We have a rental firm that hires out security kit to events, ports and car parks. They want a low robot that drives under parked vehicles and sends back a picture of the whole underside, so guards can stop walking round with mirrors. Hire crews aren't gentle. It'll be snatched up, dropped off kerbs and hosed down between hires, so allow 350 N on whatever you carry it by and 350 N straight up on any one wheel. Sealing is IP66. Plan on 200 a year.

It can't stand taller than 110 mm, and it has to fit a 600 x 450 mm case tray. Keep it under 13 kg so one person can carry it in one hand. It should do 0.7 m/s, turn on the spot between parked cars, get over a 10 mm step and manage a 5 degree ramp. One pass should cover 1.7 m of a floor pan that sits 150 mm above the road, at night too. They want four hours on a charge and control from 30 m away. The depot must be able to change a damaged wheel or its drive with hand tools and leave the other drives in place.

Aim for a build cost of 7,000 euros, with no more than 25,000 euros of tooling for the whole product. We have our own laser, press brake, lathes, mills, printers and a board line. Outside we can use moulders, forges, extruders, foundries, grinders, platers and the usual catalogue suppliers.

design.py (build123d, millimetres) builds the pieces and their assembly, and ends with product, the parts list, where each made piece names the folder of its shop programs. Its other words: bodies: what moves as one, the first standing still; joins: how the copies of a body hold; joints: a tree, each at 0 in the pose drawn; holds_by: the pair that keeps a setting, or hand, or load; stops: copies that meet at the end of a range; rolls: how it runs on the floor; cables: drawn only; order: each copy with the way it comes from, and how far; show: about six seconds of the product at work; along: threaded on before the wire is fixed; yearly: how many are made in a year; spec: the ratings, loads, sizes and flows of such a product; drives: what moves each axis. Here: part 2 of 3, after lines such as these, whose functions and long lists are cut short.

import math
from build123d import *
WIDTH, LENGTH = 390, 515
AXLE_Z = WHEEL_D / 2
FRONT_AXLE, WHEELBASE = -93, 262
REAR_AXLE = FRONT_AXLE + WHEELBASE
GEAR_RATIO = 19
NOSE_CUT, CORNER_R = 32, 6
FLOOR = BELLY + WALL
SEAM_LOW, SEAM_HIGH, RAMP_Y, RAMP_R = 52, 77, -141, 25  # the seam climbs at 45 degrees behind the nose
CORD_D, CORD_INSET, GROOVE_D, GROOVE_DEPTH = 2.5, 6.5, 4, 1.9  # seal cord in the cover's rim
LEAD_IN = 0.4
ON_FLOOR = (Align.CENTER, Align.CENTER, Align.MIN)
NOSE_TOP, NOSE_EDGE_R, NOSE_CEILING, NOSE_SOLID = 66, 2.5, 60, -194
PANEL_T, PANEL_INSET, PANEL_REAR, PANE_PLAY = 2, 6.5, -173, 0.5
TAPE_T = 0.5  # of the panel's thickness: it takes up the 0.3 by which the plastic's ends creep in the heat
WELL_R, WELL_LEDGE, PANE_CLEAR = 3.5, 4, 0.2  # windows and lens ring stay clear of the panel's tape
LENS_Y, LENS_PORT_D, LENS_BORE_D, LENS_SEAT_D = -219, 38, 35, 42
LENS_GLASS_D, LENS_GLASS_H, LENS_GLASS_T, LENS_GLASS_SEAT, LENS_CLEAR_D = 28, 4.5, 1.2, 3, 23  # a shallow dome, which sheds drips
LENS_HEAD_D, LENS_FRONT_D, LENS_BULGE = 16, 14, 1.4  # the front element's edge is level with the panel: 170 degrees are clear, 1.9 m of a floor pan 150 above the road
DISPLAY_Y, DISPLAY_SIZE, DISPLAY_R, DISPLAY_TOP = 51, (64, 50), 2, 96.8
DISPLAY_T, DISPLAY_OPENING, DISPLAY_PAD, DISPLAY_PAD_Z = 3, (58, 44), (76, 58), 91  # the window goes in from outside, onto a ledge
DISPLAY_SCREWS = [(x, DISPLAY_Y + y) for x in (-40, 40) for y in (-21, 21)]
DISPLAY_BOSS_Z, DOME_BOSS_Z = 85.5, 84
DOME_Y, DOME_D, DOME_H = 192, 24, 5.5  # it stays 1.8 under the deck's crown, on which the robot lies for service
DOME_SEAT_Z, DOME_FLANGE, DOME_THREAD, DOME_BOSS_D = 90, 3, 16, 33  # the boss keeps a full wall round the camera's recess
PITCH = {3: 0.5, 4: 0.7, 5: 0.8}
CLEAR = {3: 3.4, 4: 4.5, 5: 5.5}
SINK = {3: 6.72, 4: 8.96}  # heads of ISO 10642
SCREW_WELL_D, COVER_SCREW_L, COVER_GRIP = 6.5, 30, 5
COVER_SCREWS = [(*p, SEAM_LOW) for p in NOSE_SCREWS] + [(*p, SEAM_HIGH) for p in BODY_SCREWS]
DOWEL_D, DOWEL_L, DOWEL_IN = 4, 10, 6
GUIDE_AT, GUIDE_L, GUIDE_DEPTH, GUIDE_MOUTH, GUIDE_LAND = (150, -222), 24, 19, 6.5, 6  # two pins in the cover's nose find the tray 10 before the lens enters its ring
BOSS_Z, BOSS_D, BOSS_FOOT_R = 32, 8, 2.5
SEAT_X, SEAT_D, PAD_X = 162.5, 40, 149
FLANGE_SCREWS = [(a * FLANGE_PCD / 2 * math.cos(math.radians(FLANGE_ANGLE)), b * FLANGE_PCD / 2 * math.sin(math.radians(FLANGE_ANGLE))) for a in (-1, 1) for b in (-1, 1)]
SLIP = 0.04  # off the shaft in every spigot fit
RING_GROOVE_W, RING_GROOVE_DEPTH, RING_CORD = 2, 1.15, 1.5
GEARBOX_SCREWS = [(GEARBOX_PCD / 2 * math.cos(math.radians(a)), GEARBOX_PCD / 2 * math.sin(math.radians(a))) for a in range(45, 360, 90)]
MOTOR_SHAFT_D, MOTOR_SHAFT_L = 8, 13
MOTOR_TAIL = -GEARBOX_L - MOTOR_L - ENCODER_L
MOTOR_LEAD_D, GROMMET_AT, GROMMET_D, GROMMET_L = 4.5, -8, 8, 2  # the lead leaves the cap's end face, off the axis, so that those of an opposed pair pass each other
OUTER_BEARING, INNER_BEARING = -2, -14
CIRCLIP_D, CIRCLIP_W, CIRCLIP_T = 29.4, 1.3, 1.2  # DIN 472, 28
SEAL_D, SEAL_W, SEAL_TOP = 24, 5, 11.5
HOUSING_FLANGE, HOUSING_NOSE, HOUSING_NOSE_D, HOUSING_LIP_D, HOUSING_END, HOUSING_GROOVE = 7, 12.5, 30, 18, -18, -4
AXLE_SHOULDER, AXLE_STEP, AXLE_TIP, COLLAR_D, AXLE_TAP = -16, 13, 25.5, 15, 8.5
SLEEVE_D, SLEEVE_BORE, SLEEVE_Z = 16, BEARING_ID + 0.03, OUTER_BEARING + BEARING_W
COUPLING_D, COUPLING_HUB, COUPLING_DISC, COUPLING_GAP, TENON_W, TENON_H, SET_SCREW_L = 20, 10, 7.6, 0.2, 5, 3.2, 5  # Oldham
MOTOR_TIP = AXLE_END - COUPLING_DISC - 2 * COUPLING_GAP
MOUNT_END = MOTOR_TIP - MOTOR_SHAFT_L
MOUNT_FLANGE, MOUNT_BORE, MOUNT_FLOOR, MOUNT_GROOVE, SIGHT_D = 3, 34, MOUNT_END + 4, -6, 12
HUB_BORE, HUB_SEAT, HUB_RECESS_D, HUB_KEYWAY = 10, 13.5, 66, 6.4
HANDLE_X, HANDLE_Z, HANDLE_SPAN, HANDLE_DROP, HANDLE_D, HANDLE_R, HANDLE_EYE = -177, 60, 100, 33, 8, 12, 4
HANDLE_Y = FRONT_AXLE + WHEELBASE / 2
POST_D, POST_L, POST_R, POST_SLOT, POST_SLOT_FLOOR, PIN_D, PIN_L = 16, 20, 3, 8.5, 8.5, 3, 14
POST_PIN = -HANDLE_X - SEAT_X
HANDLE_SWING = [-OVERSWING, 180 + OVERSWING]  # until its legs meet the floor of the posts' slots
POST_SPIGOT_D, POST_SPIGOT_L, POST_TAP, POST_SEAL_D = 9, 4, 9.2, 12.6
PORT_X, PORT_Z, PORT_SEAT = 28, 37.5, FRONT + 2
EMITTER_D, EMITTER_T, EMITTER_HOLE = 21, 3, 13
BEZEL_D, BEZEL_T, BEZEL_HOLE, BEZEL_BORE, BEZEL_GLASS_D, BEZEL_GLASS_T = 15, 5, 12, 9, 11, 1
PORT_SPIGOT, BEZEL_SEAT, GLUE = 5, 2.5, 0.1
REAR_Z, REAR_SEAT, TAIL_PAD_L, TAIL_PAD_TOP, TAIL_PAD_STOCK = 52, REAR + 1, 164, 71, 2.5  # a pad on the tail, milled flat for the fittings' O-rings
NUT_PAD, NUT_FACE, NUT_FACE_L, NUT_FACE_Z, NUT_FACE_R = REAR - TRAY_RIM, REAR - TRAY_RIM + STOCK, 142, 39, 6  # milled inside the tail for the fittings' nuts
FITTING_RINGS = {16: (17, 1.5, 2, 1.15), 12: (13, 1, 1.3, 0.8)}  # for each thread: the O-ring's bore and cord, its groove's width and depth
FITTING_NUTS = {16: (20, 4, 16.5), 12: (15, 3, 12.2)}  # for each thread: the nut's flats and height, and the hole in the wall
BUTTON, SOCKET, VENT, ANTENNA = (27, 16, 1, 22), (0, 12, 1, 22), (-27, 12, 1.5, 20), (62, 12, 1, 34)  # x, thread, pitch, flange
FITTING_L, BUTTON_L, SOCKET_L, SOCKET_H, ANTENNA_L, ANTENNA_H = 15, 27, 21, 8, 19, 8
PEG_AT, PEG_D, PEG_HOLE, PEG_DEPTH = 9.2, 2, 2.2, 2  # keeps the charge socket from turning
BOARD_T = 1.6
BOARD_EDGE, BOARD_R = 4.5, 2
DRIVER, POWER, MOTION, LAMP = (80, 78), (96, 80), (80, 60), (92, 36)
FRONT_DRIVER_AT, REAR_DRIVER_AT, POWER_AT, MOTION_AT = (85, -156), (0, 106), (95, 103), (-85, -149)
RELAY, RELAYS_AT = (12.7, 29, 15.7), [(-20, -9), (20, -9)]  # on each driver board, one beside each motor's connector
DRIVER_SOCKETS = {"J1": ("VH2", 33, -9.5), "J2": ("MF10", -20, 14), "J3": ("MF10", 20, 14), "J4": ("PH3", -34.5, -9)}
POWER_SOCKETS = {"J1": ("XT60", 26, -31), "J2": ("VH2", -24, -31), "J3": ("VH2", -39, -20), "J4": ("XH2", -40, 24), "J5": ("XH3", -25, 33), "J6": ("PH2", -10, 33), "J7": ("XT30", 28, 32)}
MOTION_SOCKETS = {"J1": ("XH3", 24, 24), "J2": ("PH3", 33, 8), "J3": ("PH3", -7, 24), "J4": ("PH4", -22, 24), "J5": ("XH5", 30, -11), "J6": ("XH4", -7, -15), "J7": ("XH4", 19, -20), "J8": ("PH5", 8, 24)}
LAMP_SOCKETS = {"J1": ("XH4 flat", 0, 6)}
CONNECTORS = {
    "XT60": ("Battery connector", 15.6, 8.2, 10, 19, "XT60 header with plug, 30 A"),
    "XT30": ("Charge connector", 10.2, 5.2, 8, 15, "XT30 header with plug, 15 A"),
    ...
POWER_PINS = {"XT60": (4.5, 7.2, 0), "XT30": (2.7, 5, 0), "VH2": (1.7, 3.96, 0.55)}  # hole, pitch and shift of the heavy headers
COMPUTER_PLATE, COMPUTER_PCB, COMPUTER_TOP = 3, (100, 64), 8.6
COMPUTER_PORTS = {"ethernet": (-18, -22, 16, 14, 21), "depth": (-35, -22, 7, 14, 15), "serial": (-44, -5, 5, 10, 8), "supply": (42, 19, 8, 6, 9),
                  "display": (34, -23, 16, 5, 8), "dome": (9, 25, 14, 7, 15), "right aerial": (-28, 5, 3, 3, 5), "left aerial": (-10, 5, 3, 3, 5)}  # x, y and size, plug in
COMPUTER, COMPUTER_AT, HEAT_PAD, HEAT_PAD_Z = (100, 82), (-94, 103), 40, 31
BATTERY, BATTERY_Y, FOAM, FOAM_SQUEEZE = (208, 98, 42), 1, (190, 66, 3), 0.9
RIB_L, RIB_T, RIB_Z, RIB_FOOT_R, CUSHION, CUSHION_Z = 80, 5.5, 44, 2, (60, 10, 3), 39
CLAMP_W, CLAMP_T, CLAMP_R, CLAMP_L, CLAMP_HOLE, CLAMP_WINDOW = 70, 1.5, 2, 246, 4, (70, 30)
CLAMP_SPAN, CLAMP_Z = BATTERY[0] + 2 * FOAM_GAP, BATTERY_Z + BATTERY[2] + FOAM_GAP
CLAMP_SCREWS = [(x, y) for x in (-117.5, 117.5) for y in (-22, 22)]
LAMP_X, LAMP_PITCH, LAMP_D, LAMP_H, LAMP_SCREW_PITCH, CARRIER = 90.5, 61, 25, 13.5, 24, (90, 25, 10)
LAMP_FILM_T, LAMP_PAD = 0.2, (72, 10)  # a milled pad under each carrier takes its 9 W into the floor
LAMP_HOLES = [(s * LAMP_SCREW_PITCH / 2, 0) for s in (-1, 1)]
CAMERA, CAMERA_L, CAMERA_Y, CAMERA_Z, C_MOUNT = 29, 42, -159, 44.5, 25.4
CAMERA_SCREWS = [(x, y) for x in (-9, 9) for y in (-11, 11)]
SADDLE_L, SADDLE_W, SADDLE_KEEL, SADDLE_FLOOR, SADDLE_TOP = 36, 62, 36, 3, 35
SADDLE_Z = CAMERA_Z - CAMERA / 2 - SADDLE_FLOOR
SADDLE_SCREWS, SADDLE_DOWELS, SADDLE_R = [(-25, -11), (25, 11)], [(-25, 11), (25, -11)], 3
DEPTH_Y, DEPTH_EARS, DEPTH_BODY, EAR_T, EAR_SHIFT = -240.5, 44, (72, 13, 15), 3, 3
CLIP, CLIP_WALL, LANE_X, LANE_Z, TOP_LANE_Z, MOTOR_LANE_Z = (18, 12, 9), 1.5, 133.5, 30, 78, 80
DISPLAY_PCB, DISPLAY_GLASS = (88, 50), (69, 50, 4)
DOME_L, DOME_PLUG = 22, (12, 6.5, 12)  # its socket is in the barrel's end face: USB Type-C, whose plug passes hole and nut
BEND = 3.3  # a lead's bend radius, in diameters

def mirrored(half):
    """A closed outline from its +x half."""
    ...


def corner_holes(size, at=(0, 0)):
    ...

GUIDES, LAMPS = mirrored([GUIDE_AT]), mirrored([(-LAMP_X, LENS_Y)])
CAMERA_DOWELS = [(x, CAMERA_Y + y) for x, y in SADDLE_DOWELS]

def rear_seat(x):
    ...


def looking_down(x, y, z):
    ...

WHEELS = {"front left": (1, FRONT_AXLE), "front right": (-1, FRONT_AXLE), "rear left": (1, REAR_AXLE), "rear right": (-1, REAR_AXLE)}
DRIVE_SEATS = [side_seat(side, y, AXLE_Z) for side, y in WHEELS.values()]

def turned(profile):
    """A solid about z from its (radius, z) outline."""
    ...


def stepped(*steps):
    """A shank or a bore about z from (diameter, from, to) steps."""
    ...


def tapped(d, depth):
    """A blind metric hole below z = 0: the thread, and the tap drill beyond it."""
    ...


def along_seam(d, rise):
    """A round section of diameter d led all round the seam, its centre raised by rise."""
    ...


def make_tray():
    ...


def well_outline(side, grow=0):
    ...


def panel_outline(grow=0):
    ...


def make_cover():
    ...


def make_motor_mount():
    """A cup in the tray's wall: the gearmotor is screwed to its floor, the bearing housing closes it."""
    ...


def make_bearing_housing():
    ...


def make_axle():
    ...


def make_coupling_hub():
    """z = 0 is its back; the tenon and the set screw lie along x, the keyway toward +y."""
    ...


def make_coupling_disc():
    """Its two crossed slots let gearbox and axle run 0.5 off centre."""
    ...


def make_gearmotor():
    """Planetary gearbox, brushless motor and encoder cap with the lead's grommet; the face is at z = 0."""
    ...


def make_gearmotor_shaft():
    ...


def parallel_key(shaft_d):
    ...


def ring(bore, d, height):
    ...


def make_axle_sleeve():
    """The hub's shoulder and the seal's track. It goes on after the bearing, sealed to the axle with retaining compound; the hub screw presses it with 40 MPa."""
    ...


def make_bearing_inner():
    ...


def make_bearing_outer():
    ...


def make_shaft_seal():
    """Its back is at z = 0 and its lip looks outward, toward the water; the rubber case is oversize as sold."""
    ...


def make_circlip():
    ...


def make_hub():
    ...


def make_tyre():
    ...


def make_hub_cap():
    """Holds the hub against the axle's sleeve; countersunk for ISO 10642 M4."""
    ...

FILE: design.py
def make_handle_post():
    with BuildPart() as p:
        add(stepped((POST_SPIGOT_D - SLIP, -POST_SPIGOT_L, 0), (POST_D, 0, POST_L)))
        fillet(p.faces().sort_by(Axis.Z)[-1].edges(), POST_R)
        chamfer(p.faces().sort_by(Axis.Z)[0].edges(), LEAD_IN)
        with Locations((0, 0, POST_SLOT_FLOOR)):
            Box(POST_SLOT, POST_D, POST_L, align=(Align.CENTER, Align.CENTER, Align.MIN), mode=Mode.SUBTRACT)
        with Locations(Plane((0, 0, POST_PIN), z_dir=(1, 0, 0))):
            Cylinder(PIN_D / 2, 2 * POST_D, mode=Mode.SUBTRACT)
        with Locations(looking_down(0, 0, -POST_SPIGOT_L)):
            add(tapped(5, POST_TAP), mode=Mode.SUBTRACT)
    return p.part


# ---- Windows

def panel_layer(thickness):
    with BuildPart() as p:
        with BuildSketch():
            add(panel_outline(-PANE_PLAY))
            add([well_outline(-1), well_outline(1)], mode=Mode.SUBTRACT)
            with Locations((0, LENS_Y)):
                Circle(LENS_PORT_D / 2 + PANE_PLAY, mode=Mode.SUBTRACT)
        extrude(amount=thickness)
    return p.part


def make_nose_panel():
    return panel_layer(PANEL_T - TAPE_T)


def make_panel_tape():
    """Double-sided closed-cell acrylic foam: bonds the panel to the cover."""
    return panel_layer(TAPE_T)


def make_lamp_window():
    """The left one; turned over, it is the right one."""
    with BuildPart() as p:
        extrude(well_outline(1, WELL_LEDGE - PANE_PLAY), PANEL_T)
    return p.part


def make_window_tape():
    """Bonds and seals a lamp window to its ledge."""
    with BuildPart() as p:
        extrude(well_outline(1, WELL_LEDGE - PANE_PLAY) - well_outline(1), TAPE_T)
    return p.part


def lens_ring_bore():
    """From the top: the lead-in, the glass's seat, the clear opening."""
    top, r = 2 * PANEL_T, LENS_GLASS_D / 2 + GLUE
    return [(r + LEAD_IN, top), (r, top - LEAD_IN), (r, LENS_GLASS_SEAT), (LENS_CLEAR_D / 2, LENS_GLASS_SEAT), (LENS_CLEAR_D / 2, -PANEL_T)]


def make_lens_ring():
    """Sealant fills the gaps round its spigot and its flange, and the groove round the glass."""
    seat, spigot, flange = LENS_SEAT_D / 2 - PANE_PLAY, LENS_BORE_D / 2 - GLUE, PANEL_T - PANE_CLEAR
    return turned([(spigot - LEAD_IN, -PANEL_T), (spigot, LEAD_IN - PANEL_T), (spigot, 0), (seat, 0), (seat, flange), (LENS_PORT_D / 2, flange), (LENS_PORT_D / 2, 2 * PANEL_T), *lens_ring_bore()])


def make_lens_glass():
    """A cap of a spherical shell, ground flat at its foot."""
    r = (LENS_GLASS_D**2 / 4 + LENS_GLASS_H**2) / (2 * LENS_GLASS_H) - LENS_GLASS_T
    hollow = LENS_GLASS_H - LENS_GLASS_T
    with BuildPart() as p:
        add(dome(LENS_GLASS_D, LENS_GLASS_H))
        add(dome(2 * math.sqrt(hollow * (2 * r - hollow)), hollow), mode=Mode.SUBTRACT)
    return p.part


def display_pane():
    with BuildSketch() as s:
        RectangleRounded(DISPLAY_SIZE[0] - PANE_PLAY, DISPLAY_SIZE[1] - PANE_PLAY, DISPLAY_R)
    return s.sketch


def make_display_window():
    with BuildPart() as p:
        extrude(display_pane(), DISPLAY_T)
    return p.part


def make_display_tape():
    """Bonds and seals the display window to its ledge; a step on the window presses it."""
    with BuildPart() as p:
        with BuildSketch():
            add(display_pane())
            RectangleRounded(*DISPLAY_OPENING, DISPLAY_R, mode=Mode.SUBTRACT)
        extrude(amount=TAPE_T)
    return p.part


def make_emitter_window():
    """A polished cold mirror: pale silver to the eye, clear to the infrared dot pattern."""
    with BuildPart() as p:
        Cylinder(EMITTER_D / 2, EMITTER_T, align=ON_FLOOR)
        chamfer(p.edges().filter_by(GeomType.CIRCLE), LEAD_IN)
    return p.part


def bezel_bore():
    r = BEZEL_GLASS_D / 2 + GLUE / 2
    return [(r + 0.8, BEZEL_T), (r, BEZEL_T - 0.8), (r, BEZEL_SEAT), (BEZEL_BORE / 2, BEZEL_SEAT), (BEZEL_BORE / 2, -PORT_SPIGOT)]


def make_lens_bezel():
    r = BEZEL_HOLE / 2 - GLUE / 2
    return turned([(r - LEAD_IN, -PORT_SPIGOT), (r, LEAD_IN - PORT_SPIGOT), (r, 0), (BEZEL_D / 2, 0), (BEZEL_D / 2, BEZEL_T - LEAD_IN), (BEZEL_D / 2 - LEAD_IN, BEZEL_T), *bezel_bore()])


def make_bezel_glass():
    return stepped((BEZEL_GLASS_D, 0, BEZEL_GLASS_T))


# ---- Carriers and boards

def make_camera_saddle():
    """Its channel sets the line camera square to the travel; z = 0 is the keel's underside."""
    with BuildPart() as p:
        with BuildSketch(Plane.XY.offset(BOSS_Z - SADDLE_Z)):
            RectangleRounded(SADDLE_W, SADDLE_L, SADDLE_R)
        extrude(amount=SADDLE_TOP - BOSS_Z)
        Box(SADDLE_KEEL, SADDLE_L, BOSS_Z - SADDLE_Z, align=ON_FLOOR)
        with Locations((0, 0, SADDLE_FLOOR)):
            Box(CAMERA + GLUE, SADDLE_L, CAMERA, align=ON_FLOOR, mode=Mode.SUBTRACT)
        with Locations(*SADDLE_SCREWS):
            Hole(CLEAR[3] / 2)
        with Locations(*SADDLE_DOWELS):
            Hole((DOWEL_D + 0.03) / 2)
        with Locations(*(looking_down(x, y, 0) for x, y in CAMERA_SCREWS)):
            CounterSinkHole(CLEAR[3] / 2, SINK[3] / 2, counter_sink_angle=90)
    return p.part


def make_lamp_carrier():
    """Lifts the lamp board into its well and leads its heat to the tray."""
    with BuildPart() as p:
        Box(*CARRIER, align=ON_FLOOR)
        with Locations(*LAMP_HOLES):
            Hole(CLEAR[3] / 2)
    return p.part


def make_lamp_film():
    """Keeps the lamp board's copper off the carrier."""
    with BuildPart() as p:
        Box(*CARRIER[:2], LAMP_FILM_T, align=ON_FLOOR)
        with Locations(*LAMP_HOLES):
            Hole(CLEAR[3] / 2)
    return p.part


def make_battery_clamp():
    """A hat over the battery; z = 0 is the underside of its feet."""
    leg, top = (CLAMP_SPAN + CLAMP_T) / 2, CLAMP_Z - BOSS_Z + CLAMP_T / 2
    with BuildPart() as p:
        with BuildSketch(Plane.XZ):
            with BuildLine():
                FilletPolyline(*mirrored([(CLAMP_L / 2, CLAMP_T / 2), (leg, CLAMP_T / 2), (leg, top)]), radius=CLAMP_R + CLAMP_T / 2)
            trace(line_width=CLAMP_T)
        extrude(amount=CLAMP_W / 2, both=True)
        with BuildSketch():
            RectangleRounded(CLAMP_L, CLAMP_W, WELL_R)
            with Locations(*CLAMP_SCREWS):
                Circle(CLAMP_HOLE / 2, mode=Mode.SUBTRACT)
            with GridLocations(CLAMP_SPAN / 2, 0, 2, 1):
                RectangleRounded(*CLAMP_WINDOW, CORNER_R, mode=Mode.SUBTRACT)
        extrude(amount=top + CLAMP_T, mode=Mode.INTERSECT)
    return p.part


def make_battery_pad():
    with BuildPart() as p:
        with BuildSketch():
            RectangleRounded(*FOAM[:2], WELL_R)
        extrude(amount=FOAM[2])
    return p.part


def make_battery_cushion():
    with BuildPart() as p:
        Box(*CUSHION, align=ON_FLOOR)
    return p.part


def board(size, holes, thickness=BOARD_T, sockets=()):
    with BuildPart() as p:
        with BuildSketch():
            RectangleRounded(*size, BOARD_R)
            with Locations(*holes):
                Circle(1.6, mode=Mode.SUBTRACT)
            for (d, pitch, shift), x, y in ((POWER_PINS[kind], x, y) for kind, x, y in sockets if kind in POWER_PINS):
                with Locations((x, y + shift)), GridLocations(pitch, 0, 2, 1):
                    Circle(d / 2, mode=Mode.SUBTRACT)
        extrude(amount=thickness)
    return p.part


def make_driver_board():
    return board(DRIVER, corner_holes(DRIVER), sockets=DRIVER_SOCKETS.values())


def make_power_board():
    return board(POWER, corner_holes(POWER), sockets=POWER_SOCKETS.values())


def make_motion_board():
    return board(MOTION, corner_holes(MOTION))


def make_lamp_board():
    return board(LAMP, LAMP_HOLES)


# ---- Bought units

def make_connector(kind):
    """A header with its plug in; the rib is the plug's key and latch."""
    _, length, width, header, mated, _ = CONNECTORS[kind]
    with BuildPart() as p:
        Box(length, width, header, align=ON_FLOOR)
        if kind == "XH4 flat":
            with Locations((0, (mated - width) / 2, 0.8)):
                Box(length - 2, mated, header - 1.6, align=ON_FLOOR)
        else:
            Box(length - 1.4, width - 1.4, mated, align=ON_FLOOR)
            with Locations((0, -width / 2 + 0.4, header / 2)):
                Box(length / 3, 1.6, mated - header / 2 - 1, align=ON_FLOOR)
    return p.part


def make_relay():
    with BuildPart() as p:
        Box(*RELAY, align=ON_FLOOR)
        chamfer(p.faces().sort_by(Axis.Z)[-1].edges(), 0.5)
    return p.part


def make_battery():
    with BuildPart() as p:
        Box(*BATTERY, align=ON_FLOOR)
        fillet(p.edges().filter_by(Axis.X), 6)
    return p.part


def make_computer():
    """A single-board computer on its heat spreader, with the plugs in its ports."""
    with BuildPart() as p:
        add(board(COMPUTER, corner_holes(COMPUTER), COMPUTER_PLATE))
        Box(HEAT_PAD, HEAT_PAD, COMPUTER_TOP, align=ON_FLOOR)
        with GridLocations(COMPUTER_PCB[0] - 8, COMPUTER_PCB[1] - 8, 2, 2):
            Cylinder(2.5, COMPUTER_TOP + 1.5, align=ON_FLOOR)
        with Locations((0, 0, COMPUTER_TOP - BOARD_T)):
            Box(*COMPUTER_PCB, BOARD_T, align=ON_FLOOR)
        for x, y, *size in [*COMPUTER_PORTS.values(), (-19, 12, 24, 26, 3), (18, 0, 42, 22, 3)]:  # then the radio and the disk
            with Locations((x, y, COMPUTER_TOP)):
                Box(*size, align=ON_FLOOR)
    return p.part


def make_thermal_pad():
    with BuildPart() as p:
        Box(HEAT_PAD - 4, HEAT_PAD - 4, 1.2, align=ON_FLOOR)
    return p.part


def make_line_camera():
    """Looks toward -y through its C mount; the Ethernet and trigger plugs stand at the back."""
    with BuildPart() as p:
        Box(CAMERA, CAMERA_L, CAMERA)
        chamfer(p.edges().filter_by(Axis.Y), 1.5)
        with Locations((0, CAMERA_L / 2, -6.5)):
            Box(14, 16, 11, align=(Align.CENTER, Align.MIN, Align.CENTER))
        with Locations((-7, CAMERA_L / 2, 8)):
            Box(12, 12, 9, align=(Align.CENTER, Align.MIN, Align.CENTER))
        with Locations(Plane.XZ.offset(CAMERA_L / 2)):
            Hole(C_MOUNT / 2, 5)
        with Locations(*(looking_down(x, y, -CAMERA / 2) for x, y in CAMERA_SCREWS)):
            Hole(1.5, 4)
    return p.part


def make_line_lens():
    """Barrel along -y from the C mount, fold prism, and the fisheye head that looks up."""
    reach, top = CAMERA_Y - CAMERA_L / 2 - LENS_Y, NOSE_TOP - CAMERA_Z
    with BuildPart() as p:
        with Locations(Plane.XZ):
            add(stepped((C_MOUNT, -4, 0), (28, 0, 5), (25, 5, 8), (27, 8, 18), (22, 18, reach)))
        with Locations((0, -reach, 0)):
            Box(24, 24, 23)
            add(stepped((21, 0, NOSE_CEILING - 2 - CAMERA_Z), (LENS_HEAD_D, NOSE_CEILING - 2 - CAMERA_Z, top)))
            with Locations((0, 0, top)):
                add(dome(LENS_FRONT_D, LENS_BULGE))
    return p.part


def dome(d, height):
    with BuildPart() as p:
        with BuildSketch(Plane.XZ):
            with BuildLine():
                TangentArc((0, height), (d / 2, 0), tangent=(1, 0))
                Polyline((d / 2, 0), (0, 0), (0, height))
            make_face()
        revolve(axis=Axis.Z)
    return p.part


def make_depth_camera():
    """Emitter and lens reach into the front fittings; z = 0 is their axis."""
    with BuildPart() as p:
        Box(*DEPTH_BODY)
        fillet(p.edges().filter_by(Axis.Y), 3)
        with BuildSketch(Plane((0, EAR_SHIFT, BOSS_Z - PORT_Z))):
            SlotCenterToCenter(2 * DEPTH_EARS, 9)
            with GridLocations(2 * DEPTH_EARS, 0, 2, 1):
                Circle(CLEAR[3] / 2, mode=Mode.SUBTRACT)
        extrude(amount=EAR_T)
        for x, d, reach in ((-PORT_X, EMITTER_HOLE - 2, 12.5), (PORT_X, BEZEL_BORE - 1, 15), (-PORT_X, 8, -14)):  # the last is the plug
            with Locations(Plane((x, 0, 0), z_dir=(0, -1, 0))):
                add(stepped((d, 0, reach)))
    return p.part


def fitting_groove(thread_d):
    bore, _, width, depth = FITTING_RINGS[thread_d]
    return ring(bore, bore + 2 * width, depth)


def make_dome_camera():
    """With the plug in its socket."""
    with BuildPart() as p:
        add(stepped((DOME_D, DOME_FLANGE, 0), (DOME_THREAD, 0, -DOME_L)))
        add(fitting_groove(DOME_THREAD), mode=Mode.SUBTRACT)
        chamfer(p.faces().sort_by(Axis.Z)[-1].edges(), 0.6)
        with Locations((0, 0, DOME_FLANGE)):
            add(dome(DOME_D - 8, DOME_H - DOME_FLANGE))
        with BuildSketch(Plane.XY.offset(-DOME_L)):
            SlotOverall(*DOME_PLUG[:2])
        extrude(amount=-DOME_PLUG[2])
    return p.part


def hexagon(flats, height):
    with BuildPart() as p:
        with BuildSketch():
            RegularPolygon(flats / 2, 6, major_radius=False)
        extrude(amount=height)
    return p.part


def fitting_nut(thread_d):
    with BuildPart() as p:
        add(hexagon(*FITTING_NUTS[thread_d][:2]))
        Hole(thread_d / 2)
    return p.part


def make_display():
    """z = 0 is the top of its circuit board."""
    with BuildPart() as p:
        with Locations((0, 0, -BOARD_T)):
            add(board(DISPLAY_PCB, [(x, y - DISPLAY_Y) for x, y in DISPLAY_SCREWS]))
        Box(*DISPLAY_GLASS, align=ON_FLOOR)
        with Locations((4 - DISPLAY_PCB[0] / 2, 0, -BOARD_T - 2.5)):
            Box(8, 18, 5)
    return p.part


def make_antenna():
    """A patch in its radome: the tail wall is its ground plane, and it looks back at the operator."""
    with BuildPart() as p:
        add(stepped((ANTENNA[3], ANTENNA_H, 0), (ANTENNA[1], 0, -FITTING_L), (5, -FITTING_L, -ANTENNA_L)))
        add(fitting_groove(ANTENNA[1]), mode=Mode.SUBTRACT)
        fillet(p.faces().sort_by(Axis.Z)[-1].edges(), 3)
    return p.part


def make_lamp_lens():
    r = LAMP_D / 2
    with BuildPart() as p:
        add(turned([(5.5, 0), (r - 4, 0), (r, LAMP_H - 5), (r, LAMP_H - 2), (0, LAMP_H - 2), (0, 4), (5.5, 4)]))
        with Locations((0, 0, LAMP_H - 2)):
            add(dome(LAMP_D - 1, 2))
    return p.part


def make_power_button():
    with BuildPart() as p:
        add(stepped((13, 3.5, 3), (BUTTON[3], 3, 0), (BUTTON[1], 0, -FITTING_L), (14, -FITTING_L, -BUTTON_L)))
        add(fitting_groove(BUTTON[1]), mode=Mode.SUBTRACT)
    return p.part


def make_charge_socket():
    with BuildPart() as p:
        add(stepped((15, SOCKET_H, 3), (SOCKET[3], 3, 0), (SOCKET[1], 0, -FITTING_L), (10, -FITTING_L, -SOCKET_L)))
        with Locations((0, PEG_AT)):
            add(stepped((PEG_D, 0, 0.4 - PEG_DEPTH)))
        add(fitting_groove(SOCKET[1]), mode=Mode.SUBTRACT)
        fillet(p.faces().sort_by(Axis.Z)[-1].edges(), 1.5)
    return p.part


def make_vent():
    with BuildPart() as p:
        add(hexagon(17, 4))
        add(stepped((16, 6, 4), (VENT[1], 4, -FITTING_L)))
        add(fitting_groove(VENT[1]), mode=Mode.SUBTRACT)
    return p.part


def make_seal_cord():
    return along_seam(CORD_D, GROOVE_DEPTH - CORD_D / 2 - 0.02)


def make_cable_clip():
    with BuildPart() as p:
        Box(*CLIP, align=ON_FLOOR)
        with Locations((0, 0, CLIP_WALL)):
            Box(CLIP[0] - 2 * CLIP_WALL, CLIP[1], CLIP[2] - 2 * CLIP_WALL, align=ON_FLOOR, mode=Mode.SUBTRACT)
            Box(1, CLIP[1], CLIP[2], align=ON_FLOOR, mode=Mode.SUBTRACT)
    return p.part


def o_ring(bore, cord):
    with BuildPart() as p:
        Torus((bore + cord) / 2, cord / 2)
    return p.part


def pin(d, length):
    with BuildPart() as p:
        Cylinder(d / 2, length, align=ON_FLOOR)
        chamfer(p.edges().filter_by(GeomType.CIRCLE), 0.3)
    return p.part


def make_handle_pin():
    """ISO 8752, sprung together to the size of its hole."""
    with BuildPart() as p:
        add(pin(PIN_D, PIN_L))
        Hole(PIN_D / 2 - 0.6)
        Box(0.2, PIN_D, PIN_L, align=(Align.CENTER, Align.MIN, Align.MIN), mode=Mode.SUBTRACT)
    return p.part


def cap_screw(d, length):
    """ISO 4762"""
    head, key = {3: (5.5, 2.5), 4: (7, 3), 5: (8.5, 4)}[d]
    with BuildPart() as p:
        add(stepped((head, d, 0), (d, 0, -length)))
        chamfer([face.edge() for face in p.faces().sort_by(Axis.Z)[:: len(p.faces()) - 1]], d / 10)
        with Locations((0, 0, 0.45 * d)):
            add(hexagon(key, d), mode=Mode.SUBTRACT)
    return p.part


def make_coupling_screw():
    """ISO 4026 M4"""
    with BuildPart() as p:
        add(turned([(0, 0), (2, 0), (2, 0.5 - SET_SCREW_L), (1.5, -SET_SCREW_L), (0, -SET_SCREW_L)]))
        with Locations((0, 0, -2)):
            add(hexagon(2, 2), mode=Mode.SUBTRACT)
    return p.part


def countersunk_screw(d, length):
    """ISO 10642"""
    with BuildPart() as p:
        add(turned([(0, 0), (SINK[d] / 2, 0), (d / 2, (d - SINK[d]) / 2), (d / 2, 0.3 - length), (d / 2 - 0.3, -length), (0, -length)]))
        with Locations((0, 0, -0.44 * d)):
            add(hexagon({3: 2, 4: 2.5}[d], d), mode=Mode.SUBTRACT)
    return p.part


# ---- Where things stand

LAMP_BOARD_Z = BOSS_Z + CARRIER[2] + LAMP_FILM_T
BOARDS = {
    "Driver board-1": (DRIVER_SOCKETS, *FRONT_DRIVER_AT, BOSS_Z), "Driver board-2": (DRIVER_SOCKETS, *REAR_DRIVER_AT, BOSS_Z),
    "Power board-1": (POWER_SOCKETS, *POWER_AT, BOSS_Z), "Motion board-1": (MOTION_SOCKETS, *MOTION_AT, BOSS_Z),
    "Lamp board-1": (LAMP_SOCKETS, -LAMP_X, LENS_Y, LAMP_BOARD_Z), "Lamp board-2": (LAMP_SOCKETS, LAMP_X, LENS_Y, LAMP_BOARD_Z),
}


def sockets_of(kind):
    """(board, place) of every connector of one kind."""
    return [(name, (x + dx, y + dy, z + BOARD_T)) for name, (table, x, y, z) in BOARDS.items() for k, dx, dy in table.values() if k == kind]


def on_drives(z, places=((0, 0),)):
    return [seat.location * Pos(x, y, z) for seat in DRIVE_SEATS for x, y in places]


def on_couplings():
    """Where the coupling hubs stand: for each drive the gearbox's, a quarter turn round, and the axle's."""
    return [seat.location * at for seat in DRIVE_SEATS for at in (Pos(0, 0, MOTOR_TIP - COUPLING_HUB) * Rot(0, 0, 90), Pos(0, 0, AXLE_SHOULDER) * Rot(0, 180, 0))]


def behind_wall(x):
    """Where the nut of a rear fitting stands."""
    return rear_seat(x).location * Pos(0, 0, NUT_FACE - REAR_SEAT) * Rot(180, 0, 0)


def on_floor(places, z):
    return [Pos(x, y, z) for x, y in places]


def copies(name, count, first=1):
    return [f"{name}-{n}" for n in range(first, first + count)]


# ---- Leads

def lead(d, colour, *corners):
    """A cable along straight runs between corners, with round bends."""
    points = [Vector(c) for c in corners]
    ways = [(b - a).normalized() for a, b in zip(points, points[1:])]
    through = [(points[0], ways[0])]
    for corner, before, after in zip(points[1:], ways, ways[1:]):
        run = BEND * d * math.tan(math.radians(before.get_angle(after)) / 2)
        through += [(corner - before * run, before), (corner + after * run, after)]
    through.append((points[-1], ways[-1]))
    return {"d": d, "finish": f"{colour} rubber", "through": [["frame", [round(v, 2) for v in at], [round(v, 4) for v in way]] for at, way in through]}


def plug(name, ref, over):
    """The top of a plug on a board, and the corner above it at the height over."""
    table, x, y, z = BOARDS[name]
    kind, dx, dy = table[ref]
    return [(x + dx, y + dy, z + BOARD_T + CONNECTORS[kind][4]), (x + dx, y + dy, over)]


def port(name, over):
    """The same for a port of the computer."""
    x, y, _, _, height = COMPUTER_PORTS[name]
    return [(COMPUTER_AT[0] + x, COMPUTER_AT[1] + y, z) for z in (BOSS_Z + COMPUTER_TOP + height, over)]


def motor_end(side, y):
    """Where the lead leaves its grommet along the axle, and the two corners of its rise between the motors."""
    x, y = SEAT_X + MOUNT_END + MOTOR_TAIL - GROMMET_L, y + side * GROMMET_AT
    rise = x - BEND * MOTOR_LEAD_D - GROMMET_L
    return [(side * x, y, AXLE_Z), (side * rise, y, AXLE_Z), (side * rise, y, MOTOR_LANE_Z)]


def lamp_end(side):
    y, z = LENS_Y + LAMP_SOCKETS["J1"][2] + CONNECTORS["XH4 flat"][4] - CONNECTORS["XH4 flat"][2] / 2, LAMP_BOARD_Z + BOARD_T + 2.8
    return [(side * LAMP_X, y, z), (side * LAMP_X, NOSE_SOLID + 4, z)]


def side_lane(x, over=None):
    """Along the floor beside the battery, through the clip, and up over the front drive."""
    return [(x, 32, LANE_Z), (x, -40, LANE_Z), (x, -62, over), (x, FRONT_AXLE - 22, over)] if over else [(x, 32, LANE_Z), (x, -62, LANE_Z)]


def top_lane(x):
    """Over the battery, through the clip on its clamp."""
    return [(x, 80, TOP_LANE_Z), (x, -50, TOP_LANE_Z)]


def tail_end(x, length):
    """The inner end of a rear fitting, and the first corner ahead of it."""
    return [(x, REAR_SEAT - length - run, REAR_Z) for run in (0, 12)]


FRONT_DRIVER, REAR_DRIVER, POWER_BOARD, MOTION_BOARD = list(BOARDS)[:4]
CAMERA_BACK = CAMERA_Y + CAMERA_L / 2

# Rails:  battery 22.2 V (25.2 full), 17.5 Ah, 15 A fuse -> main switch on the power board, held on by the rear button, which so cuts the drives too.
#         Motor rail, battery voltage, 5.6 A rated and 9.6 A peak, through a second switch that the motion board enables -> a 6.3 A fuse and a 10 A plug for each driver board.
#         Logic rail, battery voltage, 1.8 A at most, 2.5 A fuse -> motion board -> line camera (3 W) and two lamp boards (14 W each, a steady 1 A).
#         12 V 3 A from the power board, 2 A fuse before it -> computer (1.6 A with its USB 5 V -> depth and dome cameras, display).
#         5 V on each driver board -> Hall sensors and encoders, whose lines are pulled up, filtered and buffered to 3.3 V.
#         Charger 25.2 V 4 A -> rear socket -> a plug that fits no other header, 5 A fuse and diode on the power board -> battery.
# Motors: each takes one lead (three phases of 0.5 mm2; 5 V, ground, three Hall and two encoder lines) from a 2.5 A bridge of its axle's driver board, which also brakes it.
#         The winding has 2.8 ohm; a shunt and the bridge's comparator chop its current at 2.4 A, and the controller reads it.
#         Each motor has a relay whose coil hangs on the motor rail through a transistor that opens below 18 V, because rolling motors feed up to 17 V back through the bridges and would hold it in.
#         Once it lets go, its two rest contacts join the three phases, which gives up to 7 A for a moment at full speed. The bridge waits until it has pulled in.
# Data:   computer -> motion board (serial) -> driver boards (CAN) and line camera (trigger); line camera -> computer (Ethernet); two Wi-Fi aerials on the tail -> computer.
#         Battery's gauge (SMBus) and thermistor -> motion board, which also measures its voltage: the display shows the charge, and at 15% the robot backs out. There is no fan and no holding brake.
CABLES = [
    *(lead(MOTOR_LEAD_D, "black", *motor_end(side, y), *plug(name, ref, MOTOR_LANE_Z)[::-1]) for y, name in ((FRONT_AXLE, FRONT_DRIVER), (REAR_AXLE, REAR_DRIVER)) for side, ref in ((1, "J2"), (-1, "J3"))),
    *(lead(3.5, colour, (at, BATTERY_Y + BATTERY[1] / 2, 64), (at, turn, 64), *((x + pole, y, z) for x, y, z in plug(POWER_BOARD, "J1", over)[::-1]))
      for colour, at, turn, pole, over in (("black", 80, 70, -3.6, 65), ("red", 90, 61, 3.6, 76))),  # battery
    lead(2.5, "blue", *((-77, y, z) for y, z in ((BATTERY_Y - BATTERY[1] / 2, 60), (-60, 60), (-72, 70))), *plug(MOTION_BOARD, "J8", 70)[::-1]),  # its gauge and thermistor
    lead(4, "red", *plug(POWER_BOARD, "J2", 80), (LANE_X, 56, 80), *side_lane(LANE_X, 73), *plug(FRONT_DRIVER, "J1", 66)[::-1]),  # motor rail, front
    lead(4, "red", *plug(POWER_BOARD, "J3", 65), *plug(REAR_DRIVER, "J1", 65)[::-1]),  # motor rail, rear
    lead(3, "yellow", *plug(POWER_BOARD, "J4", 73), (20, 106, 73), (-20, 106, 73), *port("supply", 73)[::-1]),
    lead(3, "yellow", *plug(POWER_BOARD, "J5", TOP_LANE_Z), *top_lane(0), *plug(MOTION_BOARD, "J1", 74)[::-1]),  # logic rail and motor enable

    lead(2.5, "black", *plug(POWER_BOARD, "J6", 72), (70, 192, 72), *tail_end(BUTTON[0], BUTTON_L)[::-1]),
    lead(3, "red", *plug(POWER_BOARD, "J7", 72), (112, 196, 72), (30, 212, 68), *tail_end(SOCKET[0], SOCKET_L)[::-1]),
    lead(2.5, "green", *plug(MOTION_BOARD, "J2", 64), *plug(FRONT_DRIVER, "J4", 64)[::-1]),  # CAN, front
    lead(2.5, "green", *plug(REAR_DRIVER, "J4", TOP_LANE_Z), *top_lane(-4), *plug(MOTION_BOARD, "J3", 76)[::-1]),  # CAN, rear
    lead(2.5, "grey", *port("serial", 62), (-LANE_X - 2.7, 64, 62), *side_lane(-LANE_X - 2.7, 78), *plug(MOTION_BOARD, "J4", 64)[::-1]),
    lead(2.5, "orange", *plug(MOTION_BOARD, "J5", 54), *((x, CAMERA_BACK + 6, CAMERA_Z + 8) for x in (-32, -13))),  # trigger and supply
    lead(4, "blue", *port("ethernet", 76), (-LANE_X + 5, 54, 76), *side_lane(-LANE_X + 5), (0, -62, LANE_Z), *((0, y, CAMERA_Z - 6.5) for y in (-100, CAMERA_BACK + 16))),
    lead(3, "black", *port("depth", 68), (-LANE_X + 0.7, 58, 68), *side_lane(-LANE_X + 0.7, 72), (-LANE_X, -150, 34), (-LANE_X, -196, 34), *((-PORT_X, y, PORT_Z) for y in (-196, DEPTH_Y + 14))),
    # Only the next two reach the cover. They lie in loops, long enough to be plugged into the computer while the cover stands on edge beside the right wheels.
    lead(3, "black", (0, DOME_Y, DOME_SEAT_Z - DOME_L - DOME_PLUG[2]), *((x, y, 42) for x, y in ((0, DOME_Y), (-45, 214), (-115, 214))), *((-128, y, 73) for y in (200, 155)), *port("dome", 73)[::-1]),
    lead(3, "grey", *((x, y, DISPLAY_BOSS_Z - BOARD_T - 2.5) for x, y in ((-DISPLAY_PCB[0] / 2, DISPLAY_Y), (-70, DISPLAY_Y), (-70, -20), (-95, -20), (-95, 60))), *port("display", 76)[::-1]),
    lead(2.5, "white", *lamp_end(-1), *plug(MOTION_BOARD, "J6", 57)[::-1]),
    lead(2.5, "white", *lamp_end(1), (48, *lamp_end(1)[1][1:]), *((x, NOSE_SOLID + 4, FLOOR + 2) for x in (22, -20)), (-62, -188, 52), *plug(MOTION_BOARD, "J7", 54)[::-1]),  # passes under the lens
    lead(1.2, "black", *tail_end(-ANTENNA[0], ANTENNA_L), (-100, 192, 69), *port("right aerial", 69)[::-1]),
    lead(1.2, "black", *tail_end(ANTENNA[0], ANTENNA_L), *((x, 200, FLOOR + 2) for x in (50, -50)), (-70, 192, 69), *port("left aerial", 69)[::-1]),
]


# ---- Order of assembly

def put(names, way=(0, 0, 1), travel=70):
    return {"put": [names] if isinstance(names, str) else names, "from": list(way), "travel": travel}


def group(name, first, *steps):
    return {"group": name, "steps": [{"put": [first] if isinstance(first, str) else first}, *steps]}


def bearing(n):
    return [f"Bearing inner-{n}", f"Bearing outer-{n}"]


def drive_steps(n, side):
    """The axle slides into its housing with both bearings on; it is turned by its free end until the coupling's tenon drops into the disc. The motor's lead goes through the wall ahead of it."""
    out, inward, across, first, second = (side, 0, 0), (-side, 0, 0), (0, -side, 0), 2 * n - 1, 2 * n
    return [
        group(f"axle {n}", f"Axle-{n}", put(bearing(first), out, 35), put(bearing(second), inward, 30), put(f"Axle sleeve-{n}", out, 25), put(f"Motor key-{second}", travel=20)),
        group(f"cartridge {n}", f"Bearing housing-{n}", put(f"Shaft seal-{n}", inward, 35), put(f"@axle {n}", inward, 50), put(f"Circlip-{n}", inward, 20), put(f"Housing ring-{n}", inward, 30),
              put(f"Coupling hub-{second}", inward, 15), put(f"Coupling screw-{second}", across, 20)),
        group(f"mount {n}", f"Motor mount-{n}", put(f"Mount ring-{n}", inward, 50)),
        group(f"drive {n}", [f"Gearmotor-{n}", f"Gearmotor shaft-{n}"], put(f"Motor key-{first}", across, 20), put(f"Coupling hub-{first}", out, 15), put(f"Coupling screw-{first}", travel=20), put(f"Coupling disc-{n}", out, 10),
              put(f"@mount {n}", out, 30), put(copies("Gearbox screw", 4, 4 * n - 3), out, 55), put(f"@cartridge {n}", out, 40)),
        put(f"@drive {n}", out, 155), put(copies("Flange screw", 4, 4 * n - 3), out, 35),
    ]


def wheel_steps(n, side):
    out = (side, 0, 0)
    return [group(f"wheel {n}", f"Hub-{n}", put(f"Tyre-{n}", out, 30)), put(f"Hub key-{n}", travel=20), put(f"@wheel {n}", out, 25), put(f"Hub cap-{n}", out, 10), put(f"Hub screw-{n}", out, 15)]


def fitting_steps(copy, o_ring_name, out, nut=None):
    """The O-ring goes over the thread into its groove, the two go into the wall together, and the nut follows from inside."""
    inward = [-v for v in out]
    return [group(f"sealed {copy}", copy, put(o_ring_name, inward, 45)), put(f"@sealed {copy}", out, 45), *([put(nut, inward, 30)] if nut else [])]


def connectors_on(name):
    return [f"{CONNECTORS[kind][0]}-{n}" for kind in CONNECTORS for n, (owner, _) in enumerate(sockets_of(kind), 1) if owner == name]


def soldered_on(name):
    """A board's connectors, and on a driver board the brake relays of its two motors."""
    relays = {FRONT_DRIVER: copies("Brake relay", 2), REAR_DRIVER: copies("Brake relay", 2, 3)}
    return connectors_on(name) + relays.get(name, [])


SIDES = [(n, side) for n, (side, _) in enumerate(WHEELS.values(), 1)]
UP, DOWN, AHEAD, BEHIND = (0, 0, 1), (0, 0, -1), (0, -1, 0), (0, 1, 0)
ORDER = [
    {"put": ["Tray-1"]},
    group("handle", "Handle-1", put(copies("Handle post", 2), (1, 0, 0), 15), put("Handle pin-1", AHEAD, 20), put("Handle pin-2", BEHIND, 20), put(copies("Post ring", 2), (1, 0, 0), 10)),
    put("@handle", (-1, 0, 0), 15), put(copies("Post screw", 2), (1, 0, 0), 25),
    put(["Emitter window-1", "Lens bezel-1"], AHEAD, 15), put("Bezel glass-1", AHEAD, 10), put(copies("Dowel", 2)),
    *fitting_steps("Power button-1", "Large fitting ring-1", BEHIND, "Button nut-1"),
    *(step for n, copy in enumerate(("Charge socket-1", *copies("Antenna", 2)), 1) for step in fitting_steps(copy, f"Small fitting ring-{n}", BEHIND, f"Fitting nut-{n}")),
    *fitting_steps("Vent-1", "Small fitting ring-4", BEHIND),
    *(step for n, side in SIDES for step in drive_steps(n, side)),
    {"put": ["Depth camera-1"], "path": [[0, 14, 0], [0, 0, 50]]}, put(copies("Unit screw", 2)),
    group("camera", "Line camera-1", put("Line lens-1", AHEAD, 10), put("Camera saddle-1", DOWN, 15), put(copies("Camera screw", 4), DOWN, 15)),
    put("@camera"), put(copies("Unit screw", 2, 3)), put(copies("Lamp carrier", 2)), put(copies("Lamp film", 2)),
    *(step for name in BOARDS for step in (group(f"fitted {name}", name, put(soldered_on(name), travel=25)), put(f"@fitted {name}"))),
    put(copies("Lamp screw", 4)), put(copies("Lamp lens", 4)), put(copies("Board screw", 16)),
    put("Thermal pad-1"), put("Computer-1"), put(copies("Unit screw", 4, 5)),
    group("battery", "Battery-1", put("Battery pad-1", DOWN, 10), put("Battery pad-2", UP, 10), *(put(f"Battery cushion-{n}", way, 10) for n, way in enumerate((AHEAD, (1, 0, 0), BEHIND, (-1, 0, 0)), 1))),
    put(copies("Cable clip", 2)), put("@battery"), put("Battery clamp-1"), put(copies("Board screw", 4, 17)), put("Cable clip-3"),
    group("cover", "Cover-1", put([*copies("Window tape", 2), "Display tape-1"], travel=20), put([*copies("Lamp window", 2), "Lens ring-1", "Display window-1"], travel=20), put("Lens glass-1", travel=20),
          put("Panel tape-1", travel=20), put("Nose panel-1", travel=20), put("Display-1", DOWN, 30), put(copies("Board screw", 4, 21), DOWN, 30),
          *fitting_steps("Dome camera-1", "Large fitting ring-2", UP, "Dome nut-1"), put(copies("Guide pin", 2), DOWN, 10), put("Seal cord-1", DOWN, 25)),
    put("@cover", travel=50), put(copies("Cover screw", 12), DOWN, 70),
    *(step for n, side in SIDES for step in wheel_steps(n, side)),
]


def made(folder, material, finish, **more):
    return {"folder": folder, "material": material, "finish": finish, **more}


def bought(name, material, finish, grams, **more):
    return {"bought": name, "material": material, "finish": finish, "grams": grams, **more}


def screw(name, finish="stainless steel"):
    return {"bought": name, "material": "stainless steel 304", "finish": finish}


def thread(male, d, pitch, start, end):
    return {"male": male, "d": d, "pitch": pitch, "from": list(start), "to": list(end)}


ALUMINIUM, STAINLESS = "aluminium 6061-T6", "stainless steel 303"
GEARMOTOR = f"brushless gear motor 36 mm, 24 V 25 W, planetary {GEAR_RATIO}:1, with Hall sensors, encoder and axial lead"

product = {
    "name": "Under-vehicle inspection robot",
    "yearly": 200,
    "pieces": {
        "Tray": made("tray", "aluminium A356", "#2b2b2d paint"),
        "Cover": made("cover", "aluminium A356", "#b4b5b7 paint"),
        "Motor mount": made("motor_mount", ALUMINIUM, "black anodised aluminium"),
        "Bearing housing": made("bearing_housing", ALUMINIUM, "black anodised aluminium"),
        "Axle": made("axle", STAINLESS, "stainless steel"),
        "Axle sleeve": made("axle_sleeve", STAINLESS, "stainless steel"),
        "Hub": made("hub", ALUMINIUM, "aluminium"),
        "Tyre": made("tyre", "rubber NR", "black rubber"),
        "Hub cap": made("hub_cap", ALUMINIUM, "black anodised aluminium"),
        "Handle": made("handle", "stainless steel 304", "stainless steel"),
        "Handle post": made("handle_post", STAINLESS, "stainless steel"),
        "Nose panel": made("nose_panel", "PC", "#202022 plastic"),
        "Panel tape": made("panel_tape", "foam", "black foam"),
        "Lamp window": made("lamp_window", "PC", "clear"),
        "Window tape": made("window_tape", "foam", "black foam"),
        "Display tape": made("display_tape", "foam", "black foam"),
        "Lens ring": made("lens_ring", ALUMINIUM, "black anodised aluminium"),
        "Display window": made("display_window", "PC", "#140c0c plastic"),  # smoke tinted
        "Lens bezel": made("lens_bezel", ALUMINIUM, "dark grey anodised aluminium"),
        "Camera saddle": made("camera_saddle", ALUMINIUM, "black anodised aluminium"),
        "Lamp carrier": made("lamp_carrier", ALUMINIUM, "aluminium"),
        "Battery clamp": made("battery_clamp", "aluminium 5052-H32", "aluminium"),
        "Battery pad": made("battery_pad", "foam", "black foam"),
        "Battery cushion": made("battery_cushion", "foam", "black foam"),
        "Driver board": made("driver_board", "FR4", "green plastic"),
        "Power board": made("power_board", "FR4", "green plastic"),
        "Motion board": made("motion_board", "FR4", "green plastic"),
        "Lamp board": made("lamp_board", "FR4", "black plastic"),
        "Gearmotor": bought(GEARMOTOR, "steel", "steel", 430, threads=[thread(False, 3, 0.5, (x, y, 0), (x, y, -6)) for x, y in GEARBOX_SCREWS]),
        "Gearmotor shaft": bought(GEARMOTOR, "steel", "steel", 12),
        "Bearing inner": {"bought": "BEARING 6001"},
        "Bearing outer": {"bought": "BEARING 6001"},
        "Shaft seal": bought("rotary shaft seal 16 x 24 x 5", "rubber NBR", "black rubber", 3),
        "Circlip": bought("internal circlip DIN 472 28 x 1.2", "spring steel", "blackened steel", 2, flexible=True),
        "Coupling hub": bought("Oldham coupling hub 20 mm, bore 8 with keyway, 7 N m", "aluminium", "aluminium", 7,
                               threads=[thread(False, 4, PITCH[4], (COUPLING_D / 2, 0, COUPLING_HUB / 2), (MOTOR_SHAFT_D / 2 - 0.5, 0, COUPLING_HUB / 2))]),
        "Coupling disc": bought("Oldham coupling disc 20 mm, 7 N m", "acetal (POM)", "black plastic", 2.5),
        "Coupling screw": screw("ISO4026 M4x5"),
        "Motor key": bought("parallel key DIN 6885 A 2 x 2 x 8", "stainless steel 316", "steel", 0.3),
        "Hub key": bought("parallel key DIN 6885 A 3 x 3 x 10", "stainless steel 316", "steel", 0.7),
        "Mount ring": {"bought": "ORING 37.5x1.5"},
        "Housing ring": {"bought": "ORING 31.5x1.5"},
        "Post ring": {"bought": "ORING 9x1.5"},
        "Large fitting ring": {"bought": "ORING 17x1.5"},
        "Small fitting ring": {"bought": "ORING 13x1"},
        "Seal cord": bought("silicone O-ring cord 2.5 mm, cut to length and joined", "silicone", "black rubber", 9),
        "Battery": bought("lithium-ion battery pack 22.2 V 17.5 Ah, 6S5P of 3.5 Ah cells, with protection board, SMBus charge gauge and thermistor", "PVC", "blue plastic", 1650),
        "Computer": bought("fanless single-board computer 12 V 15 W on a heat spreader, with Ethernet, USB and Wi-Fi", "aluminium", "#2f6b45 plastic", 170),
        "Thermal pad": bought("self-adhesive thermal pad 36 x 36 x 1.2, 6 W/mK", "silicone", "grey rubber", 4),
        "Lamp film": bought("self-adhesive insulating thermal film 90 x 25 x 0.2", "PET", "grey plastic", 0.7),
        "Line camera": bought("colour line-scan camera 2048 x 2, GigE, C mount, 9 to 30 V 3 W", "aluminium", "dark grey paint", 90,
                              threads=[thread(False, C_MOUNT, 0.794, (0, -CAMERA_L / 2, 0), (0, 5 - CAMERA_L / 2, 0)), *(thread(False, 3, 0.5, (x, y, -CAMERA / 2), (x, y, 4 - CAMERA / 2)) for x, y in CAMERA_SCREWS)]),
        "Line lens": bought("right-angle fisheye lens, 180 degrees, C mount, with a locking collar that sets its head upright", "aluminium", "black plastic", 70, threads=[thread(True, C_MOUNT, 0.794, (0, 0, 0), (0, 4, 0))]),
        "Depth camera": bought("depth camera 1280 x 720 with infrared emitter, USB 5 V 2 W", "aluminium", "black paint", 45),
        "Dome camera": bought("panel-mount fisheye camera 1920 x 1080, 190 degrees, IP67, USB 5 V 1 W, socket in its end face", "aluminium", "black plastic", 18, threads=[thread(True, DOME_THREAD, 1, (0, 0, 0), (0, 0, -DOME_L))]),
        **{name: bought(f"panel nut M{d} x 1", "brass", "nickel", grams, threads=[thread(False, d, 1, (0, 0, 0), (0, 0, FITTING_NUTS[d][1]))])
           for name, d, grams in (("Dome nut", DOME_THREAD, 4), ("Button nut", BUTTON[1], 4), ("Fitting nut", SOCKET[1], 2))},
        "Display": bought("2.8 inch TFT display module 240 x 320, 5 V 0.5 W", "glass", "#1c2430 plastic", 35),
        "Lamp lens": bought("LED line lens 25 mm, batwing beam 160 x 20 degrees, self-adhesive", "acrylic", "white plastic", 4),  # its fan lies across the travel
        "Lens glass": bought("coated dome window glass 28 x 4.5", "glass", "clear", 2),
        "Emitter window": bought("cold mirror window glass 21 x 3, polished, clear at 850 nm", "glass", "#dcdcdc plastic", 2.5),
        "Bezel glass": bought("coated window glass 11 x 1", "glass", "clear", 0.3),
        **{name: bought(unit, material, finish, grams, threads=[thread(True, fit[1], fit[2], (0, 0, 0), (0, 0, -FITTING_L))]) for name, unit, material, finish, grams, fit in (
            ("Power button", "latching push button switch 16 mm, IP67, 36 V 2 A", "stainless steel 304", "stainless steel", 18, BUTTON),
            ("Charge socket", "push-pull 2-pole panel socket with cap and locating peg, IP67, 60 V 8 A", "brass", "black plastic", 16, SOCKET),
            ("Antenna", "Wi-Fi patch antenna for metal walls, 34 x 8, stud M12 x 1, IP67", "ASA", "black plastic", 20, ANTENNA),
            ("Vent", "membrane vent plug M12 x 1.5, IP68", "PA6", "black plastic", 2, VENT))},
        **{name: bought(unit, "PA6", {"XT60": "yellow plastic", "XT30": "yellow plastic", "MF10": "black plastic", "XH4 flat": "grey plastic"}.get(kind, "white plastic"), round(l * w * h / 600, 1)) for kind, (name, l, w, _, h, unit) in CONNECTORS.items()},
        "Brake relay": bought("relay 24 V 0.4 W, two changeover contacts 8 A", "PA6", "black plastic", 12),
        "Cable clip": bought("self-adhesive cable clip 18 x 12", "PA6", "white plastic", 1),
        "Dowel": screw("ISO2338 4x10"),
        "Guide pin": screw("ISO2338 4x24"),
        "Handle pin": bought("slotted spring pin ISO 8752 3 x 14", "stainless spring steel 301", "stainless steel", 0.4),
        "Cover screw": screw("ISO4762 M3x30"),
        "Board screw": screw("ISO4762 M3x6"),
        "Unit screw": screw("ISO4762 M3x8"),
        "Gearbox screw": screw("ISO4762 M3x8"),
        "Lamp screw": screw("ISO4762 M3x16", "blackened steel"),
        "Flange screw": screw("ISO4762 M4x14"),
        "Post screw": screw("ISO4762 M5x16"),
        "Camera screw": screw("ISO10642 M3x6"),
        "Hub screw": screw("ISO10642 M4x12", "blackened steel"),
    },
    "bodies": {
        "frame": ["Tray-1"],
        **{f"{name} wheel": [f"{piece}-{n}" for piece in ("Axle", "Axle sleeve", "Hub", "Tyre", "Hub cap", "Hub screw", "Gearmotor shaft", "Coupling disc", "Hub key")]
           + [copy for piece in ("Bearing inner", "Coupling hub", "Coupling screw", "Motor key") for copy in copies(piece, 2, 2 * n - 1)] for n, name in enumerate(WHEELS, 1)},
        "handle": ["Handle-1"],
    },
    "joins": [
        *([f"Tyre-{n}", f"Hub-{n}", "overmould"] for n, _ in SIDES),
        *([f"Bearing inner-{k}", f"Axle-{n}", "press"] for n, _ in SIDES for k in (2 * n - 1, 2 * n)),
        *([f"Axle sleeve-{n}", f"Axle-{n}", "glue"] for n, _ in SIDES),
        *([f"Shaft seal-{n}", f"Bearing housing-{n}", "press"] for n, _ in SIDES),
        *([f"Circlip-{n}", f"Bearing housing-{n}", "snap"] for n, _ in SIDES),
        *([f"Handle pin-{n}", f"Handle post-{n}", "press"] for n in (1, 2)),
        *([dowel, "Tray-1", "press"] for dowel in copies("Dowel", 2)),
        *([guide, "Cover-1", "press"] for guide in copies("Guide pin", 2)),
        *([piece, name, "solder"] for name in BOARDS for piece in soldered_on(name)),
        *([piece, "Cover-1", "glue"] for piece in (*copies("Window tape", 2), "Lens ring-1", "Panel tape-1", "Display tape-1")),
        *([f"Lamp window-{n}", f"Window tape-{n}", "glue"] for n in (1, 2)),
        *([piece, "Tray-1", "glue"] for piece in ("Emitter window-1", "Lens bezel-1", "Thermal pad-1", "Cable clip-1", "Cable clip-2")),
        ["Nose panel-1", "Panel tape-1", "glue"], ["Display window-1", "Display tape-1", "glue"],
        *([f"Lamp film-{n}", f"Lamp carrier-{n}", "glue"] for n in (1, 2)),
        *([f"Lamp lens-{n}", f"Lamp board-{(n + 1) // 2}", "glue"] for n in range(1, 5)),
        *([foam, "Battery-1", "glue"] for foam in copies("Battery pad", 2) + copies("Battery cushion", 4)),  # self-adhesive
        ["Seal cord-1", "Cover-1", "glue"],  # tacked with silicone adhesive, so that it stays in as the cover is lowered
        ["Lens glass-1", "Lens ring-1", "glue"], ["Bezel glass-1", "Lens bezel-1", "glue"], ["Cable clip-3", "Battery clamp-1", "glue"],
    ],
    "joints": [
        *({"name": name, "type": "hinge", "on": "frame", "moves": f"{name} wheel", "at": [side * SEAT_X, y, AXLE_Z], "axis": [1, 0, 0]} for name, (side, y) in WHEELS.items()),
        {"name": "handle", "type": "hinge", "on": "frame", "moves": "handle", "at": [HANDLE_X, HANDLE_Y, HANDLE_Z], "axis": [0, 1, 0], "range": HANDLE_SWING, "holds_by": "hand"},
    ],
    "stops": [{"joint": "handle", "at": angle, "between": ["Handle-1", "Handle post-1"]} for angle in HANDLE_SWING],
    # 0.08 N m at 3,000 rpm through 19:1 at 75% gives 1.1 N m; the 2.4 A limit gives 2 N m; 950 degrees a second is 0.8 m/s.
    "drives": [{"joint": name, "by": [f"Gearmotor-{n}", f"Gearmotor shaft-{n}"], "rated": 1, "peak": 2, "speed": 950, "brake": False} for n, name in enumerate(WHEELS, 1)],
    "rolls": {"along": [0, -1, 0], "wheels": [[name, f"Tyre-{n}"] for n, name in enumerate(WHEELS, 1)]},
    "cables": CABLES,
    "order": ORDER,
    "show": [{"light": True, "seconds": 0.5}, {"move": {"roll": 700}, "seconds": 2.5, "steady": True}, {"move": {"roll": 0}, "seconds": 2}, {"move": {"handle": 90}, "seconds": 0.8}, {"move": {"handle": 0}, "seconds": 0.6}],
    "spec": {"size": [LENGTH, WIDTH, None], "grams": 12000, "volts": 22.2, "watts": 72, "ip": 66, "run_hours": 4,
             "loads": [{"on": "Handle-1", "newtons": 350, "way": [0, 0, -1]}, {"on": "Tyre-1", "newtons": 350, "way": [0, 0, 1]}]},  # three times its weight: snatched up, or dropped off a kerb
}

if __name__ == "__main__":
    motor_mount, bearing_housing, axle, hub, tyre, hub_cap = make_motor_mount(), make_bearing_housing(), make_axle(), make_hub(), make_tyre(), make_hub_cap()
    gearmotor, gearmotor_shaft, shaft_seal, circlip = make_gearmotor(), make_gearmotor_shaft(), make_shaft_seal(), make_circlip()
    bearing_inner, bearing_outer, handle_post, lamp_window, lamp_carrier = make_bearing_inner(), make_bearing_outer(), make_handle_post(), make_lamp_window(), make_lamp_carrier()
    driver_board, lamp_board, lamp_lens, battery_pad, antenna, cable_clip = make_driver_board(), make_lamp_board(), make_lamp_lens(), make_battery_pad(), make_antenna(), make_cable_clip()
    axle_sleeve, battery_cushion, connector = make_axle_sleeve(), make_battery_cushion(), {kind: make_connector(kind) for kind in CONNECTORS}
    mount_ring, housing_ring, post_ring = o_ring(37.5, RING_CORD), o_ring(31.5, RING_CORD), o_ring(POST_SPIGOT_D, RING_CORD)
    coupling_hub, coupling_disc, coupling_screw = make_coupling_hub(), make_coupling_disc(), make_coupling_screw()
    guide_pin, window_tape, small_nut = pin(DOWEL_D, GUIDE_L), make_window_tape(), fitting_nut(SOCKET[1])
    dowel, handle_pin, camera_screw, hub_screw = pin(DOWEL_D, DOWEL_L), make_handle_pin(), countersunk_screw(3, 6), countersunk_screw(4, 12)
    cover_screw, board_screw, unit_screw, gearbox_screw = cap_screw(3, COVER_SCREW_L), cap_screw(3, 6), cap_screw(3, 8), cap_screw(3, 8)
    lamp_screw, flange_screw, post_screw = cap_screw(3, 16), cap_screw(4, 14), cap_screw(5, 16)
    bearings = [seat.location * Pos(0, 0, z) for seat in DRIVE_SEATS for z in (OUTER_BEARING, INNER_BEARING)]
    motor_key, hub_key, lamp_film, relay = parallel_key(MOTOR_SHAFT_D), parallel_key(HUB_BORE), make_lamp_film(), make_relay()
    large_ring, small_ring = (o_ring(bore, cord) for bore, cord, _, _ in FITTING_RINGS.values())
    over = Rot(180, 0, 0)

    assembly = Compound(children=[
        Location() * make_tray(),  # Tray-1
        Location() * make_cover(),  # Cover-1
        Location() * make_seal_cord(),  # Seal cord-1
        *[Pos(x, y, z + COVER_GRIP - COVER_SCREW_L) * over * cover_screw for x, y, z in COVER_SCREWS],  # Cover screw
        *[at * guide_pin for at in on_floor(GUIDES, SEAM_LOW + DOWEL_IN - GUIDE_L)],  # Guide pin
        *[at * dowel for at in on_floor(CAMERA_DOWELS, BOSS_Z - DOWEL_IN)],  # Dowel
        *[at * motor_mount for at in on_drives(0)],  # Motor mount
        *[at * mount_ring for at in on_drives(MOUNT_GROOVE + RING_GROOVE_W / 2)],  # Mount ring
        *[at * gearmotor for at in on_drives(MOUNT_END)],  # Gearmotor
        *[at * Rot(0, 0, 90) * gearmotor_shaft for at in on_drives(MOUNT_END)],  # Gearmotor shaft
        *[at * gearbox_screw for at in on_drives(MOUNT_FLOOR, GEARBOX_SCREWS)],  # Gearbox screw
        *[at * bearing_housing for at in on_drives(0)],  # Bearing housing
        *[at * housing_ring for at in on_drives(HOUSING_GROOVE + RING_GROOVE_W / 2)],  # Housing ring
        *[at * flange_screw for at in on_drives(HOUSING_FLANGE, FLANGE_SCREWS)],  # Flange screw
        *[at * bearing_inner for at in bearings],  # Bearing inner
        *[at * bearing_outer for at in bearings],  # Bearing outer
        *[at * circlip for at in on_drives(INNER_BEARING - CIRCLIP_T)],  # Circlip
        *[at * shaft_seal for at in on_drives(SEAL_TOP - SEAL_W)],  # Shaft seal
        *[at * axle for at in on_drives(0)],  # Axle
        *[at * axle_sleeve for at in on_drives(SLEEVE_Z)],  # Axle sleeve
        *[at * coupling_hub for at in on_couplings()],  # Coupling hub
        *[at * coupling_disc for at in on_drives(MOTOR_TIP + COUPLING_GAP)],  # Coupling disc
        *[at * Pos((MOTOR_SHAFT_D - SLIP / 2) / 2 + SET_SCREW_L, 0, COUPLING_HUB / 2) * Rot(0, 90, 0) * coupling_screw for at in on_couplings()],  # Coupling screw
